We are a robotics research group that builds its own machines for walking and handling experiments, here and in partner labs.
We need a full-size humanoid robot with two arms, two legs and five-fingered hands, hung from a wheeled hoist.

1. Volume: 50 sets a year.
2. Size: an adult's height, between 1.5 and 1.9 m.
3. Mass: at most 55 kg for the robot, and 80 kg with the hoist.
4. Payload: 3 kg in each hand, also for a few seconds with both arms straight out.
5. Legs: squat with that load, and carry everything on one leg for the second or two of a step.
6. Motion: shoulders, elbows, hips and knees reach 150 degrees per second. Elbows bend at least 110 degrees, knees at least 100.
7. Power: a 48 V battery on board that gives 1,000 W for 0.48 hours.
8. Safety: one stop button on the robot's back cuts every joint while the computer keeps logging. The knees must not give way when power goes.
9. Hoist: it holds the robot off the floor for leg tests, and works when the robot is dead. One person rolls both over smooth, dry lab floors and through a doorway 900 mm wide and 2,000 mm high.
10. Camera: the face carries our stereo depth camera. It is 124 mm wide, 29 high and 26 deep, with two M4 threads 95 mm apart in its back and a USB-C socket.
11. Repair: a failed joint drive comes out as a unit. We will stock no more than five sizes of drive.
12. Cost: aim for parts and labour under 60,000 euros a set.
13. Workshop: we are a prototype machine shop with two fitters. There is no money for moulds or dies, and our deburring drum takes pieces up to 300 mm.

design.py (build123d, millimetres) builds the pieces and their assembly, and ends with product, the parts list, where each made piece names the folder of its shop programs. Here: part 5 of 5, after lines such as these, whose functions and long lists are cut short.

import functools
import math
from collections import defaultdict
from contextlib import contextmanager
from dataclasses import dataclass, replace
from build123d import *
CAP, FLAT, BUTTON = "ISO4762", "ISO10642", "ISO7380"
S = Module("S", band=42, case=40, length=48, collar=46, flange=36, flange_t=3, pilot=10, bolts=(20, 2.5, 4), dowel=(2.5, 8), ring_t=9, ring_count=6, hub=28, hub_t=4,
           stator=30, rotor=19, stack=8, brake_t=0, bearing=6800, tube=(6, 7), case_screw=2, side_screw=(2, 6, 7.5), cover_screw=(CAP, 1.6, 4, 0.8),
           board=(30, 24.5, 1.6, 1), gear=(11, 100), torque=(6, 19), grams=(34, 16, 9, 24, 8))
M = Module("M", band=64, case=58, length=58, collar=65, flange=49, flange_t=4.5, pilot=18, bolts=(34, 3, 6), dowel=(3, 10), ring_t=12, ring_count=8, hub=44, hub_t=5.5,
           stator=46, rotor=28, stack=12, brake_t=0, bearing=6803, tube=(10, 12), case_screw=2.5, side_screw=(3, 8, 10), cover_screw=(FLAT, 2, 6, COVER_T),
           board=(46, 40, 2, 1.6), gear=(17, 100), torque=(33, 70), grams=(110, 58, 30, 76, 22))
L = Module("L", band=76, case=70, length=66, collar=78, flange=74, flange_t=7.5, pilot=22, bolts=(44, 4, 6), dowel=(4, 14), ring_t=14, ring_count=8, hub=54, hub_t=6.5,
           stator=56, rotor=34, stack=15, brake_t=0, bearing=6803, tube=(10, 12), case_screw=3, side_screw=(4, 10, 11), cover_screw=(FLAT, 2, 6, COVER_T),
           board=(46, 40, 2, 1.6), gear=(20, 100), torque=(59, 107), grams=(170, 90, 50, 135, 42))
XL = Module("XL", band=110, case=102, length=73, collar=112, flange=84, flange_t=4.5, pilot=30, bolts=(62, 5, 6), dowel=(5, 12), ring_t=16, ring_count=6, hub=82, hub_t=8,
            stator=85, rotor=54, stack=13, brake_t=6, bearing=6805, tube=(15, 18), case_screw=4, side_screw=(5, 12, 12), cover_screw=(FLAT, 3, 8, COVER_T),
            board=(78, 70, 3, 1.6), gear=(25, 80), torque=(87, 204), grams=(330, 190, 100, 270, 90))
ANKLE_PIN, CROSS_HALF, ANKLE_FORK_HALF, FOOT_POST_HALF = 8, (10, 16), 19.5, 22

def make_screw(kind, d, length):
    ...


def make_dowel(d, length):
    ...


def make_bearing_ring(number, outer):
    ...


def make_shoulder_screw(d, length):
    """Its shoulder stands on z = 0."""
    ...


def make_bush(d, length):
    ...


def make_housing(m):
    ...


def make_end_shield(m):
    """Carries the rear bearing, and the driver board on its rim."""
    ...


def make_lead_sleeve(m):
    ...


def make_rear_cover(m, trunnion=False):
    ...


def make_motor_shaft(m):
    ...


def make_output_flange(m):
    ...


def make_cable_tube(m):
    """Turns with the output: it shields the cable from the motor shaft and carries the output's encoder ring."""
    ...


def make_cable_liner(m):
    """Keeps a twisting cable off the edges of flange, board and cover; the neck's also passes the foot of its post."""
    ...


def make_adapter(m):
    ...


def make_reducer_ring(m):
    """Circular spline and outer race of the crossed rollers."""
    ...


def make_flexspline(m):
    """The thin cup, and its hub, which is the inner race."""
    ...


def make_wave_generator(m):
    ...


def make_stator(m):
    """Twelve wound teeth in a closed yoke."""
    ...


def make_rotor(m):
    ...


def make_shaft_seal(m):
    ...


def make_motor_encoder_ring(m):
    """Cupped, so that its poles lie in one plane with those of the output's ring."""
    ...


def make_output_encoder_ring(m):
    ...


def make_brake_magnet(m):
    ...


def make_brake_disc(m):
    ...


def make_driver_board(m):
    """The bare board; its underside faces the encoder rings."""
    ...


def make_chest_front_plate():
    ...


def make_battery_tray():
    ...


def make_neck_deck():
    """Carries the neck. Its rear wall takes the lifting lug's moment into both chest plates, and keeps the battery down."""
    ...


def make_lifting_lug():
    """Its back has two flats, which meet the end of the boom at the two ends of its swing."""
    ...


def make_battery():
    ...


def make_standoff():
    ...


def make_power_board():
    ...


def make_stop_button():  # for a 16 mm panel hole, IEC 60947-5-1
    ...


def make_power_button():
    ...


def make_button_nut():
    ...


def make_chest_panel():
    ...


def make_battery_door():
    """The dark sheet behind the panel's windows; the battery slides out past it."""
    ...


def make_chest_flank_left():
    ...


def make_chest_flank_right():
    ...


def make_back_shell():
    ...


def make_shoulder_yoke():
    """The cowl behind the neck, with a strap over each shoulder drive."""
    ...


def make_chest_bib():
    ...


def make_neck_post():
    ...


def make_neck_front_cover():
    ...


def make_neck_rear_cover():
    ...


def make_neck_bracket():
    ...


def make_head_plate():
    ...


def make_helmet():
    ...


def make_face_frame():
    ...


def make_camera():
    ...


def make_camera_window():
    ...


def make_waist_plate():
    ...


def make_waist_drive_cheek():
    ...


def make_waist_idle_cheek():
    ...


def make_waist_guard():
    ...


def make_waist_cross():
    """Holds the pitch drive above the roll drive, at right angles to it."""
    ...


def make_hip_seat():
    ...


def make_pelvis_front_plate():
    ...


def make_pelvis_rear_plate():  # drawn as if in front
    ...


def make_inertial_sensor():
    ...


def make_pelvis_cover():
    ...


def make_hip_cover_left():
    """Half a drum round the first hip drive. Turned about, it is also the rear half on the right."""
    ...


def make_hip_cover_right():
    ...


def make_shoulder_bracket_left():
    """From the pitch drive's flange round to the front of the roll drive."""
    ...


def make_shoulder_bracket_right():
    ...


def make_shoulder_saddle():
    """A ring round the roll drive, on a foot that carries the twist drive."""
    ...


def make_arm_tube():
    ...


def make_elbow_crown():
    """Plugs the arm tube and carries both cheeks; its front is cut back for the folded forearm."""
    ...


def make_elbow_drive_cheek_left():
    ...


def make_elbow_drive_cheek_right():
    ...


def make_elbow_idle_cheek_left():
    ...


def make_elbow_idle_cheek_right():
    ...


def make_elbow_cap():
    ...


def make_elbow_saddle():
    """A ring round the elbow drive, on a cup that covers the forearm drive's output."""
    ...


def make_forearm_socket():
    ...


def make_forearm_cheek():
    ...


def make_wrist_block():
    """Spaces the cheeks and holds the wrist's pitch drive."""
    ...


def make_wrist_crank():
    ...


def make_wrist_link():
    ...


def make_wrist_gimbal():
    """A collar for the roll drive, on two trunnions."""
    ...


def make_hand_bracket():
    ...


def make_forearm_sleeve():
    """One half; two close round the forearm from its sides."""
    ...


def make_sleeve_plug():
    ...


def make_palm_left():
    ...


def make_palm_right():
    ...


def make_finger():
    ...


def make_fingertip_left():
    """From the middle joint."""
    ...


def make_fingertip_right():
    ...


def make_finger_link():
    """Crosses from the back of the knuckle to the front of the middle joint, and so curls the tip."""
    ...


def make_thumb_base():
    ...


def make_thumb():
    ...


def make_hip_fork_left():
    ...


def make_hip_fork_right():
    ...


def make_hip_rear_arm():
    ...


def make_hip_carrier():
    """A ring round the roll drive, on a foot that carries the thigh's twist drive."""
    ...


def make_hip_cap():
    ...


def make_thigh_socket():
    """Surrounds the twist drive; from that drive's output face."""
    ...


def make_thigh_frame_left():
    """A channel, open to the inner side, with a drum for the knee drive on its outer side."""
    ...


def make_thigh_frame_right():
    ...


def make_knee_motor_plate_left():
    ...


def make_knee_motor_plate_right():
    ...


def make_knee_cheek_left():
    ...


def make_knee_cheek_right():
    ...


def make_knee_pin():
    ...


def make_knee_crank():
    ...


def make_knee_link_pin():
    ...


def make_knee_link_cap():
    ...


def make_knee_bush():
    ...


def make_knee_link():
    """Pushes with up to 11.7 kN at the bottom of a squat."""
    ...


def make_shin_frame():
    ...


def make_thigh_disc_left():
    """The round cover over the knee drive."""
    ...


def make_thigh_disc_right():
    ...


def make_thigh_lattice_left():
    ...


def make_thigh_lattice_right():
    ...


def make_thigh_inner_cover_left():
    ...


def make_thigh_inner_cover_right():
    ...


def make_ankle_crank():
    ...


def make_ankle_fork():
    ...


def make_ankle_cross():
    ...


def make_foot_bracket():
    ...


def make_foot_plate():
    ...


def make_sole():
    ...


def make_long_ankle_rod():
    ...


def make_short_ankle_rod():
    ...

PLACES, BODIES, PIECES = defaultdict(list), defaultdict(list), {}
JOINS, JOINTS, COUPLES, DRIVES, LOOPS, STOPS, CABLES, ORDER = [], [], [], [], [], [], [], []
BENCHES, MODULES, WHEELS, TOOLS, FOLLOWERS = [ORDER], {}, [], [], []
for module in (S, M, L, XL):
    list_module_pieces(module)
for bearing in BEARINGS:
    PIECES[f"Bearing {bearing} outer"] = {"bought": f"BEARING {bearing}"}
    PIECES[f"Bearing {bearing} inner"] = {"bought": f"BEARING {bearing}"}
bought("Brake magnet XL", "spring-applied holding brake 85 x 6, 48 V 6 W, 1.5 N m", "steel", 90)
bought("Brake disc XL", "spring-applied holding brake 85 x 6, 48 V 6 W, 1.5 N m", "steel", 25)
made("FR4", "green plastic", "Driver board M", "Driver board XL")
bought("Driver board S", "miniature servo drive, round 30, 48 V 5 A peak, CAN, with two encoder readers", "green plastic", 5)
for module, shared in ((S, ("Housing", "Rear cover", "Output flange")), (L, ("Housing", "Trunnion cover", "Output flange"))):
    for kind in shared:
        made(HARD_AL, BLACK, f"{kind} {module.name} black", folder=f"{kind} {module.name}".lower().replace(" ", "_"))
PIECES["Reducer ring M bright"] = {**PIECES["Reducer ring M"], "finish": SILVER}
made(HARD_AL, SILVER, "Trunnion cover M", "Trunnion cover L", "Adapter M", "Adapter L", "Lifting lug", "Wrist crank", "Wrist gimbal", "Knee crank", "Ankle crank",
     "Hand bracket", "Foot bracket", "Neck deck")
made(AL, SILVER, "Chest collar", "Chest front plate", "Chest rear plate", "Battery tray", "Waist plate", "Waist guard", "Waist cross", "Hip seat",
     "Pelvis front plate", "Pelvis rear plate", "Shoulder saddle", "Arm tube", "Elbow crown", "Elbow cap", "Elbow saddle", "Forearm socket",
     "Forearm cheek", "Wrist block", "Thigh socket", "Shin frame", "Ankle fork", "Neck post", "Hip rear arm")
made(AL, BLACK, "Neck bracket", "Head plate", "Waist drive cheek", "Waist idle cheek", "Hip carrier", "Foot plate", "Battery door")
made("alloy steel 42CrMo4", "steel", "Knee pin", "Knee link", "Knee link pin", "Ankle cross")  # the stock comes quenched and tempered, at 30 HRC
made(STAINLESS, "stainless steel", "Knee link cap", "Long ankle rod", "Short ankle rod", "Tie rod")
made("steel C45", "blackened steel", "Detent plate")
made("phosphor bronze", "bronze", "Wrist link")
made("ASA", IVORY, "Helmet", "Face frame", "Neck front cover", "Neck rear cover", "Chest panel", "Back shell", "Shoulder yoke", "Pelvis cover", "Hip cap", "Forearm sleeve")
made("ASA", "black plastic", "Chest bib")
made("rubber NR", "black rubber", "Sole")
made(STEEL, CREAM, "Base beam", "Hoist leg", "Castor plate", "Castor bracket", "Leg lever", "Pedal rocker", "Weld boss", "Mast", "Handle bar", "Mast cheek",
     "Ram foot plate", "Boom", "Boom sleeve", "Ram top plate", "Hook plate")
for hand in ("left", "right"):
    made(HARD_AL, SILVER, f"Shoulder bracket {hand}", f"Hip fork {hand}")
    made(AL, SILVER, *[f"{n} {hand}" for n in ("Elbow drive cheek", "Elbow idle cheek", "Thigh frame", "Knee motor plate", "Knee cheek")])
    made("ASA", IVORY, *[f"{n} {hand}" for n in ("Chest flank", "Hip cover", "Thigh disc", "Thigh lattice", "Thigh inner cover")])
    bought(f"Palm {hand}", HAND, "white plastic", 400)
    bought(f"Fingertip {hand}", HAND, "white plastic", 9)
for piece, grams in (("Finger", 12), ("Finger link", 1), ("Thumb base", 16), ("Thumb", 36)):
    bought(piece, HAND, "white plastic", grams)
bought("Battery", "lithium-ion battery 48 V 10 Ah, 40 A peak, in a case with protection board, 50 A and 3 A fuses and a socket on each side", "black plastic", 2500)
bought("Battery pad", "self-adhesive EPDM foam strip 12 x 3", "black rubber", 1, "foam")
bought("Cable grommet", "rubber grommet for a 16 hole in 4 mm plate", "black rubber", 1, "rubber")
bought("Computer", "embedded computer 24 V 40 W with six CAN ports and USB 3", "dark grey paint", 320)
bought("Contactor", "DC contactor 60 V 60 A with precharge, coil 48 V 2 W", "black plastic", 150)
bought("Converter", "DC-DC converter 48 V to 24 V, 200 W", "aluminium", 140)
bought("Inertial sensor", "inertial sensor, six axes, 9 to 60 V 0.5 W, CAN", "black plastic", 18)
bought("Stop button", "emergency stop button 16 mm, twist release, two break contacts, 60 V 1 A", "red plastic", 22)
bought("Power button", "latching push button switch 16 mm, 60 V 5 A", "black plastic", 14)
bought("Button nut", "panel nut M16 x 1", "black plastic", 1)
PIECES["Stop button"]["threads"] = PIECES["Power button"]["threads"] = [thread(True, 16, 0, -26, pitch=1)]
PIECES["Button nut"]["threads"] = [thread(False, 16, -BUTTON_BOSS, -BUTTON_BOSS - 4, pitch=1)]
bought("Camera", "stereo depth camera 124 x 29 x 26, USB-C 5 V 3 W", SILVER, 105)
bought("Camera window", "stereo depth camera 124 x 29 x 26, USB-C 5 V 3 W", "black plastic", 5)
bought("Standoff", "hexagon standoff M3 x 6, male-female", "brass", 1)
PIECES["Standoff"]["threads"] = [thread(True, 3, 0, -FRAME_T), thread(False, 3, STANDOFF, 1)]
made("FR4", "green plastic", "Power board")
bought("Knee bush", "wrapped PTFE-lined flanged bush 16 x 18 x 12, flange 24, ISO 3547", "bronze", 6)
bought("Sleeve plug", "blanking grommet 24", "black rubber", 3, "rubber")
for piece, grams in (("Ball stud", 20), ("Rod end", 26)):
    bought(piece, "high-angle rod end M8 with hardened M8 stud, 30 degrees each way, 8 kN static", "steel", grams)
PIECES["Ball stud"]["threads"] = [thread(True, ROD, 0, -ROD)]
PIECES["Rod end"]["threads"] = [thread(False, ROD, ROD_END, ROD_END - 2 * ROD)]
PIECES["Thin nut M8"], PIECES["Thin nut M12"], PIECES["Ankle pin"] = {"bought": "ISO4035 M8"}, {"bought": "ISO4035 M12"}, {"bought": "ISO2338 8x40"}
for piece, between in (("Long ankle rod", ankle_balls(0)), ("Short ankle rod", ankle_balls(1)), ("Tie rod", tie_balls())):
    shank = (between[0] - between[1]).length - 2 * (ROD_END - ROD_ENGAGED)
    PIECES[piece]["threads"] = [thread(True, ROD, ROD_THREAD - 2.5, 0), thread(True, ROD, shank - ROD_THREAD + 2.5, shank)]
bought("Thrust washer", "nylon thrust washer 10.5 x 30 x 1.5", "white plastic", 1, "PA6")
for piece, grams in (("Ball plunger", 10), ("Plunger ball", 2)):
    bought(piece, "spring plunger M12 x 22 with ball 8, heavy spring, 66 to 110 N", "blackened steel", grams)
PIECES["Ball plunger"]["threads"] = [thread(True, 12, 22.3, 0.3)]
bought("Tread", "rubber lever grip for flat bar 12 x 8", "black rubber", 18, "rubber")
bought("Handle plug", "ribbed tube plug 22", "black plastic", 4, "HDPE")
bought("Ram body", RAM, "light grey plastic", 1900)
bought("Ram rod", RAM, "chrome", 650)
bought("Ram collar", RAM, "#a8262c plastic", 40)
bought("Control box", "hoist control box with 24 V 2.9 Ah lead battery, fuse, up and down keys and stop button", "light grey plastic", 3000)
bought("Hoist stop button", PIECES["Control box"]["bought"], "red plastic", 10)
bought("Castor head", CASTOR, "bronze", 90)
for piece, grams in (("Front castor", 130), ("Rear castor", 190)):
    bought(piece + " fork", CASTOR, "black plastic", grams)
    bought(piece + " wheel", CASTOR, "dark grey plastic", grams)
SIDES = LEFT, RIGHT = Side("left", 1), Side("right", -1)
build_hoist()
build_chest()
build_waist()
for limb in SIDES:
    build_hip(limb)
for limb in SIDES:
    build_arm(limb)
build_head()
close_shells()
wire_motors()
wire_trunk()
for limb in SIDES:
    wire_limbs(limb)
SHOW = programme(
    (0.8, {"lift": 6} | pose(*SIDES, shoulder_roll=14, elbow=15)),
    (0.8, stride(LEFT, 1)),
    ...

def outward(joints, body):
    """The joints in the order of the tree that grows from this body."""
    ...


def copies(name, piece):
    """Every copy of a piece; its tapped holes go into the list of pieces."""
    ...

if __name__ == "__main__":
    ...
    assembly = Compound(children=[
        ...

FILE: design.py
        *copies("Lead sleeve S", make_lead_sleeve(S)),  # Lead sleeve S
        *copies("Motor encoder ring S", make_motor_encoder_ring(S)),  # Motor encoder ring S
        *copies("Shaft seal S", make_shaft_seal(S)),  # Shaft seal S
        *copies("Wave generator S", make_wave_generator(S)),  # Wave generator S
        *copies("Flexspline S", make_flexspline(S)),  # Flexspline S
        *copies("Reducer ring S", make_reducer_ring(S)),  # Reducer ring S
        *copies("Output flange S", make_output_flange(S)),  # Output flange S
        *copies("Dowel S", make_dowel(*S.dowel)),  # Dowel S
        *copies("Cable tube S", make_cable_tube(S)),  # Cable tube S
        *copies("Output encoder ring S", make_output_encoder_ring(S)),  # Output encoder ring S
        *copies("Driver board S", make_driver_board(S)),  # Driver board S
        *copies("Rear cover S", make_rear_cover(S)),  # Rear cover S
        *copies("Cable liner S", make_cable_liner(S)),  # Cable liner S
        *copies("Neck deck", make_neck_deck()),  # Neck deck
        *copies("Battery tray", make_battery_tray()),  # Battery tray
        *copies("Chest front plate", make_chest_front_plate()),  # Chest front plate
        *copies("Lifting lug", make_lifting_lug()),  # Lifting lug
        *copies("Standoff", make_standoff()),  # Standoff
        *copies("Power board", make_power_board()),  # Power board
        *copies("Neck post", make_neck_post()),  # Neck post
        *copies("Neck rear cover", make_neck_rear_cover()),  # Neck rear cover
        *copies("Neck front cover", make_neck_front_cover()),  # Neck front cover
        *copies("Shoulder yoke", make_shoulder_yoke()),  # Shoulder yoke
        *copies("Waist plate", make_waist_plate()),  # Waist plate
        *copies("Waist cross", make_waist_cross()),  # Waist cross
        *copies("Housing L black", make_housing(L)),  # Housing L black
        *copies("Output flange L black", make_output_flange(L)),  # Output flange L black
        *copies("Trunnion cover L black", make_rear_cover(L, trunnion=True)),  # Trunnion cover L black
        *copies("Waist drive cheek", make_waist_drive_cheek()),  # Waist drive cheek
        *copies("Waist idle cheek", make_waist_idle_cheek()),  # Waist idle cheek
        *copies("Waist guard", make_waist_guard()),  # Waist guard
        *copies("Pelvis front plate", make_pelvis_front_plate()),  # Pelvis front plate
        *copies("Housing XL", make_housing(XL)),  # Housing XL
        *copies("Bearing 6805 outer", make_bearing_ring(6805, outer=True)),  # Bearing 6805 outer
        *copies("Bearing 6805 inner", make_bearing_ring(6805, outer=False)),  # Bearing 6805 inner
        *copies("Stator XL", make_stator(XL)),  # Stator XL
        *copies("Motor shaft XL", make_motor_shaft(XL)),  # Motor shaft XL
        *copies("Rotor XL", make_rotor(XL)),  # Rotor XL
        *copies("Brake disc XL", make_brake_disc(XL)),  # Brake disc XL
        *copies("Brake magnet XL", make_brake_magnet(XL)),  # Brake magnet XL
        *copies("End shield XL", make_end_shield(XL)),  # End shield XL
        *copies("Lead sleeve XL", make_lead_sleeve(XL)),  # Lead sleeve XL
        *copies("Motor encoder ring XL", make_motor_encoder_ring(XL)),  # Motor encoder ring XL
        *copies("Shaft seal XL", make_shaft_seal(XL)),  # Shaft seal XL
        *copies("Wave generator XL", make_wave_generator(XL)),  # Wave generator XL
        *copies("Flexspline XL", make_flexspline(XL)),  # Flexspline XL
        *copies("Reducer ring XL", make_reducer_ring(XL)),  # Reducer ring XL
        *copies("Output flange XL", make_output_flange(XL)),  # Output flange XL
        *copies("Dowel XL", make_dowel(*XL.dowel)),  # Dowel XL
        *copies("Cable tube XL", make_cable_tube(XL)),  # Cable tube XL
        *copies("Output encoder ring XL", make_output_encoder_ring(XL)),  # Output encoder ring XL
        *copies("Driver board XL", make_driver_board(XL)),  # Driver board XL
        *copies("Rear cover XL", make_rear_cover(XL)),  # Rear cover XL
        *copies("Hip seat", make_hip_seat()),  # Hip seat
        *copies("Pelvis rear plate", make_pelvis_rear_plate()),  # Pelvis rear plate
        *copies("Inertial sensor", make_inertial_sensor()),  # Inertial sensor
        *copies("Hip fork left", make_hip_fork_left()),  # Hip fork left
        *copies("Hip carrier", make_hip_carrier()),  # Hip carrier
        *copies("Trunnion cover L", make_rear_cover(L, trunnion=True)),  # Trunnion cover L
        *copies("Hip cap", make_hip_cap()),  # Hip cap
        *copies("Thigh socket", make_thigh_socket()),  # Thigh socket
        *copies("Thigh frame left", make_thigh_frame_left()),  # Thigh frame left
        *copies("Knee motor plate left", make_knee_motor_plate_left()),  # Knee motor plate left
        *copies("Cable liner XL", make_cable_liner(XL)),  # Cable liner XL
        *copies("Knee crank", make_knee_crank()),  # Knee crank
        *copies("Shin frame", make_shin_frame()),  # Shin frame
        *copies("Knee bush", make_knee_bush()),  # Knee bush
        *copies("Knee link pin", make_knee_link_pin()),  # Knee link pin
        *copies("Housing M", make_housing(M)),  # Housing M
        *copies("Stator M", make_stator(M)),  # Stator M
        *copies("Motor shaft M", make_motor_shaft(M)),  # Motor shaft M
        *copies("Rotor M", make_rotor(M)),  # Rotor M
        *copies("End shield M", make_end_shield(M)),  # End shield M
        *copies("Lead sleeve M", make_lead_sleeve(M)),  # Lead sleeve M
        *copies("Motor encoder ring M", make_motor_encoder_ring(M)),  # Motor encoder ring M
        *copies("Shaft seal M", make_shaft_seal(M)),  # Shaft seal M
        *copies("Wave generator M", make_wave_generator(M)),  # Wave generator M
        *copies("Flexspline M", make_flexspline(M)),  # Flexspline M
        *copies("Reducer ring M bright", make_reducer_ring(M)),  # Reducer ring M bright
        *copies("Output flange M", make_output_flange(M)),  # Output flange M
        *copies("Dowel M", make_dowel(*M.dowel)),  # Dowel M
        *copies("Cable tube M", make_cable_tube(M)),  # Cable tube M
        *copies("Output encoder ring M", make_output_encoder_ring(M)),  # Output encoder ring M
        *copies("Rear cover M", make_rear_cover(M)),  # Rear cover M
        *copies("Ankle crank", make_ankle_crank()),  # Ankle crank
        *copies("Ankle fork", make_ankle_fork()),  # Ankle fork
        *copies("Ankle cross", make_ankle_cross()),  # Ankle cross
        *copies("Bush 8x8", make_bush(8, 8)),  # Bush 8x8
        *copies("Ankle pin", make_dowel(ANKLE_PIN, 40)),  # Ankle pin
        *copies("Foot bracket", make_foot_bracket()),  # Foot bracket
        *copies("Shoulder screw 8x14", make_shoulder_screw(8, 14)),  # Shoulder screw 8x14
        *copies("Foot plate", make_foot_plate()),  # Foot plate
        *copies("Sole", make_sole()),  # Sole
        *copies("Long ankle rod", make_long_ankle_rod()),  # Long ankle rod
        *copies("Short ankle rod", make_short_ankle_rod()),  # Short ankle rod
        *copies("Knee link", make_knee_link()),  # Knee link
        *copies("Bush 15x8", make_bush(15, 8)),  # Bush 15x8
        *copies("Knee link cap", make_knee_link_cap()),  # Knee link cap
        *copies("Knee cheek left", make_knee_cheek_left()),  # Knee cheek left
        *copies("Knee pin", make_knee_pin()),  # Knee pin
        *copies("Thigh lattice left", make_thigh_lattice_left()),  # Thigh lattice left
        *copies("Thigh disc left", make_thigh_disc_left()),  # Thigh disc left
        *copies("Thigh inner cover left", make_thigh_inner_cover_left()),  # Thigh inner cover left
        *copies("Hip rear arm", make_hip_rear_arm()),  # Hip rear arm
        *copies("Hip fork right", make_hip_fork_right()),  # Hip fork right
        *copies("Thigh frame right", make_thigh_frame_right()),  # Thigh frame right
        *copies("Knee motor plate right", make_knee_motor_plate_right()),  # Knee motor plate right
        *copies("Knee cheek right", make_knee_cheek_right()),  # Knee cheek right
        *copies("Thigh lattice right", make_thigh_lattice_right()),  # Thigh lattice right
        *copies("Thigh disc right", make_thigh_disc_right()),  # Thigh disc right
        *copies("Thigh inner cover right", make_thigh_inner_cover_right()),  # Thigh inner cover right
        *copies("Shoulder bracket left", make_shoulder_bracket_left()),  # Shoulder bracket left
        *copies("Shoulder saddle", make_shoulder_saddle()),  # Shoulder saddle
        *copies("Adapter L", make_adapter(L)),  # Adapter L
        *copies("Arm tube", make_arm_tube()),  # Arm tube
        *copies("Elbow crown", make_elbow_crown()),  # Elbow crown
        *copies("Reducer ring M", make_reducer_ring(M)),  # Reducer ring M
        *copies("Cable liner M", make_cable_liner(M)),  # Cable liner M
        *copies("Adapter M", make_adapter(M)),  # Adapter M
        *copies("Elbow saddle", make_elbow_saddle()),  # Elbow saddle
        *copies("Trunnion cover M", make_rear_cover(M, trunnion=True)),  # Trunnion cover M
        *copies("Elbow drive cheek left", make_elbow_drive_cheek_left()),  # Elbow drive cheek left
        *copies("Elbow idle cheek left", make_elbow_idle_cheek_left()),  # Elbow idle cheek left
        *copies("Elbow cap", make_elbow_cap()),  # Elbow cap
        *copies("Forearm socket", make_forearm_socket()),  # Forearm socket
        *copies("Wrist block", make_wrist_block()),  # Wrist block
        *copies("Wrist crank", make_wrist_crank()),  # Wrist crank
        *copies("Forearm cheek", make_forearm_cheek()),  # Forearm cheek
        *copies("Bush 8x5", make_bush(8, 5)),  # Bush 8x5
        *copies("Wrist gimbal", make_wrist_gimbal()),  # Wrist gimbal
        *copies("Wrist link", make_wrist_link()),  # Wrist link
        *copies("Forearm sleeve", make_forearm_sleeve()),  # Forearm sleeve
        *copies("Sleeve plug", make_sleeve_plug()),  # Sleeve plug
        *copies("Palm left", make_palm_left()),  # Palm left
        *copies("Finger", make_finger()),  # Finger
        *copies("Fingertip left", make_fingertip_left()),  # Fingertip left
        *copies("Finger link", make_finger_link()),  # Finger link
        *copies("Thumb base", make_thumb_base()),  # Thumb base
        *copies("Thumb", make_thumb()),  # Thumb
        *copies("Hand bracket", make_hand_bracket()),  # Hand bracket
        *copies("Shoulder bracket right", make_shoulder_bracket_right()),  # Shoulder bracket right
        *copies("Elbow drive cheek right", make_elbow_drive_cheek_right()),  # Elbow drive cheek right
        *copies("Elbow idle cheek right", make_elbow_idle_cheek_right()),  # Elbow idle cheek right
        *copies("Palm right", make_palm_right()),  # Palm right
        *copies("Fingertip right", make_fingertip_right()),  # Fingertip right
        *copies("Housing S black", make_housing(S)),  # Housing S black
        *copies("Output flange S black", make_output_flange(S)),  # Output flange S black
        *copies("Rear cover S black", make_rear_cover(S)),  # Rear cover S black
        *copies("Neck bracket", make_neck_bracket()),  # Neck bracket
        *copies("Head plate", make_head_plate()),  # Head plate
        *copies("Helmet", make_helmet()),  # Helmet
        *copies("Face frame", make_face_frame()),  # Face frame
        *copies("Camera", make_camera()),  # Camera
        *copies("Camera window", make_camera_window()),  # Camera window
        *copies("Chest flank left", make_chest_flank_left()),  # Chest flank left
        *copies("Hip cover left", make_hip_cover_left()),  # Hip cover left
        *copies("Chest flank right", make_chest_flank_right()),  # Chest flank right
        *copies("Hip cover right", make_hip_cover_right()),  # Hip cover right
        *copies("Battery", make_battery()),  # Battery
        *copies("Battery door", make_battery_door()),  # Battery door
        *copies("Chest panel", make_chest_panel()),  # Chest panel
        *copies("Chest bib", make_chest_bib()),  # Chest bib
        *copies("Pelvis cover", make_pelvis_cover()),  # Pelvis cover
        *copies("Back shell", make_back_shell()),  # Back shell
        *copies("Stop button", make_stop_button()),  # Stop button
        *copies("Button nut", make_button_nut()),  # Button nut
        *copies("Power button", make_power_button()),  # Power button
        *copies("Cap screw M10x65", make_screw(CAP, 10, 65)),  # Cap screw M10x65
        *copies("Button screw M3x6", make_screw(BUTTON, 3, 6)),  # Button screw M3x6
        *copies("Button screw M10x16", make_screw(BUTTON, 10, 16)),  # Button screw M10x16
        *copies("Button screw M8x16", make_screw(BUTTON, 8, 16)),  # Button screw M8x16
        *copies("Cap screw M10x55", make_screw(CAP, 10, 55)),  # Cap screw M10x55
        *copies("Countersunk screw M3x8", make_screw(FLAT, 3, 8)),  # Countersunk screw M3x8
        *copies("Cap screw M3x16", make_screw(CAP, 3, 16)),  # Cap screw M3x16
        *copies("Cap screw M2x5", make_screw(CAP, 2, 5)),  # Cap screw M2x5
        *copies("Countersunk screw M2x6", make_screw(FLAT, 2, 6)),  # Countersunk screw M2x6
        *copies("Countersunk screw M4x10", make_screw(FLAT, 4, 10)),  # Countersunk screw M4x10
        *copies("Cap screw M2x10", make_screw(CAP, 2, 10)),  # Cap screw M2x10
        *copies("Cap screw M1.6x4", make_screw(CAP, 1.6, 4)),  # Cap screw M1.6x4
        *copies("Countersunk screw M3x10", make_screw(FLAT, 3, 10)),  # Countersunk screw M3x10
        *copies("Cap screw M6x30", make_screw(CAP, 6, 30)),  # Cap screw M6x30
        *copies("Cap screw M3x6", make_screw(CAP, 3, 6)),  # Cap screw M3x6
        *copies("Cap screw M2.5x20", make_screw(CAP, 2.5, 20)),  # Cap screw M2.5x20
        *copies("Countersunk screw M2.5x8", make_screw(FLAT, 2.5, 8)),  # Countersunk screw M2.5x8
        *copies("Cap screw M4x18", make_screw(CAP, 4, 18)),  # Cap screw M4x18
        *copies("Countersunk screw M5x18", make_screw(FLAT, 5, 18)),  # Countersunk screw M5x18
        *copies("Cap screw M3x8", make_screw(CAP, 3, 8)),  # Cap screw M3x8
        *copies("Cap screw M4x16", make_screw(CAP, 4, 16)),  # Cap screw M4x16
        *copies("Countersunk screw M4x14", make_screw(FLAT, 4, 14)),  # Countersunk screw M4x14
        *copies("Cap screw M4x25", make_screw(CAP, 4, 25)),  # Cap screw M4x25
        *copies("Cap screw M5x18", make_screw(CAP, 5, 18)),  # Cap screw M5x18
        *copies("Cap screw M4x22", make_screw(CAP, 4, 22)),  # Cap screw M4x22
        *copies("Countersunk screw M4x12", make_screw(FLAT, 4, 12)),  # Countersunk screw M4x12
        *copies("Cap screw M5x14", make_screw(CAP, 5, 14)),  # Cap screw M5x14
        *copies("Cap screw M2.5x12", make_screw(CAP, 2.5, 12)),  # Cap screw M2.5x12
        *copies("Cap screw M3x14", make_screw(CAP, 3, 14)),  # Cap screw M3x14
        *copies("Cap screw M5x40", make_screw(CAP, 5, 40)),  # Cap screw M5x40
        *copies("Cap screw M5x12", make_screw(CAP, 5, 12)),  # Cap screw M5x12
        *copies("Countersunk screw M4x8", make_screw(FLAT, 4, 8)),  # Countersunk screw M4x8
        *copies("Countersunk screw M6x16", make_screw(FLAT, 6, 16)),  # Countersunk screw M6x16
        *copies("Cap screw M5x10", make_screw(CAP, 5, 10)),  # Cap screw M5x10
        *copies("Cap screw M3x20", make_screw(CAP, 3, 20)),  # Cap screw M3x20
        *copies("Cap screw M3x12", make_screw(CAP, 3, 12)),  # Cap screw M3x12
        *copies("Countersunk screw M3x14", make_screw(FLAT, 3, 14)),  # Countersunk screw M3x14
        *copies("Countersunk screw M5x14", make_screw(FLAT, 5, 14)),  # Countersunk screw M5x14
        *copies("Cap screw M2.5x10", make_screw(CAP, 2.5, 10)),  # Cap screw M2.5x10
        *copies("Cap screw M3x10", make_screw(CAP, 3, 10)),  # Cap screw M3x10
        *copies("Cap screw M2x12", make_screw(CAP, 2, 12)),  # Cap screw M2x12
        *copies("Cap screw M4x12", make_screw(CAP, 4, 12)),  # Cap screw M4x12
        *copies("Button screw M3x5", make_screw(BUTTON, 3, 5)),  # Button screw M3x5
    ])
    product = {
        "name": "Full-size humanoid robot on a wheeled hoist",
        "yearly": 50,
        "pieces": {name: PIECES[name] for name in PLACES},
        "bodies": BODIES,
        "joins": JOINS,  # all screws have medium thread locker, and wrapped bushes are tight by their own oversize, which isn't drawn
        "joints": outward(JOINTS, "base"),  # within these ranges the controller keeps limbs off each other and the hoist, and the ankle within its roll
        "stops": STOPS, "loops": LOOPS, "couples": COUPLES, "followers": FOLLOWERS,
        "drives": DRIVES,  # knee, ankle and wrist pitch are listed at their cranks; the ankle's two turn together for pitch and apart for roll
        "tools": TOOLS,
        "order": ORDER,  # cables are threaded and plugged in as each joint is fitted, and the hoist is coated once it is welded
        "show": SHOW,
        # 48 V rail: battery (10 Ah, 40 A peak, 50 A fuse) > contactor > power board, in 6 mm2.
        # Control: battery (3 A fuse) > power button > stop button > contactor's coil, so either button cuts every drive.
        # The power board has six fused outlets: each leg 15 A, each arm and the waist 10 A, the neck 5 A.
        # Their PTFE cores thin out toward the ends of the limbs: 1, 0.75, 0.5 and 0.34 mm2 in the cables of 4, 3.4, 3 and 2.4 mm.
        # Each outlet's cable carries 48 V, ground and a CAN pair, and runs from driver board to driver board along its limb, through hollow shafts or in loops.
        # Each joint's driver board feeds its own motor and reads its two encoders; an XL board also feeds its brake, which closes without power.
        # Each hand (48 V, CAN) ends its arm's chain, and the IMU ends the waist's.
        # 24 V rail: power button > converter > computer (1.7 A); it stays on after a stop. The computer reaches the power board by CAN and the camera by USB (5 V, 1 A).
        # The battery is unplugged at its sides with the back shell off, slides out past its door, and is charged outside.
        # Hoist: the control box's own 24 V battery (5 A) feeds the ram.
        "cables": CABLES,  # each is a bundle of cores, drawn as one strand without its keyed plugs and ties
        "rolls": {"along": [0, -1, 0], "wheels": WHEELS},  # the castors' brake pedals are drawn fixed to their forks
        "spec": {"grams": 48000 + 24000, "volts": 48, "watts": 1000, "run_hours": 0.48},
    }
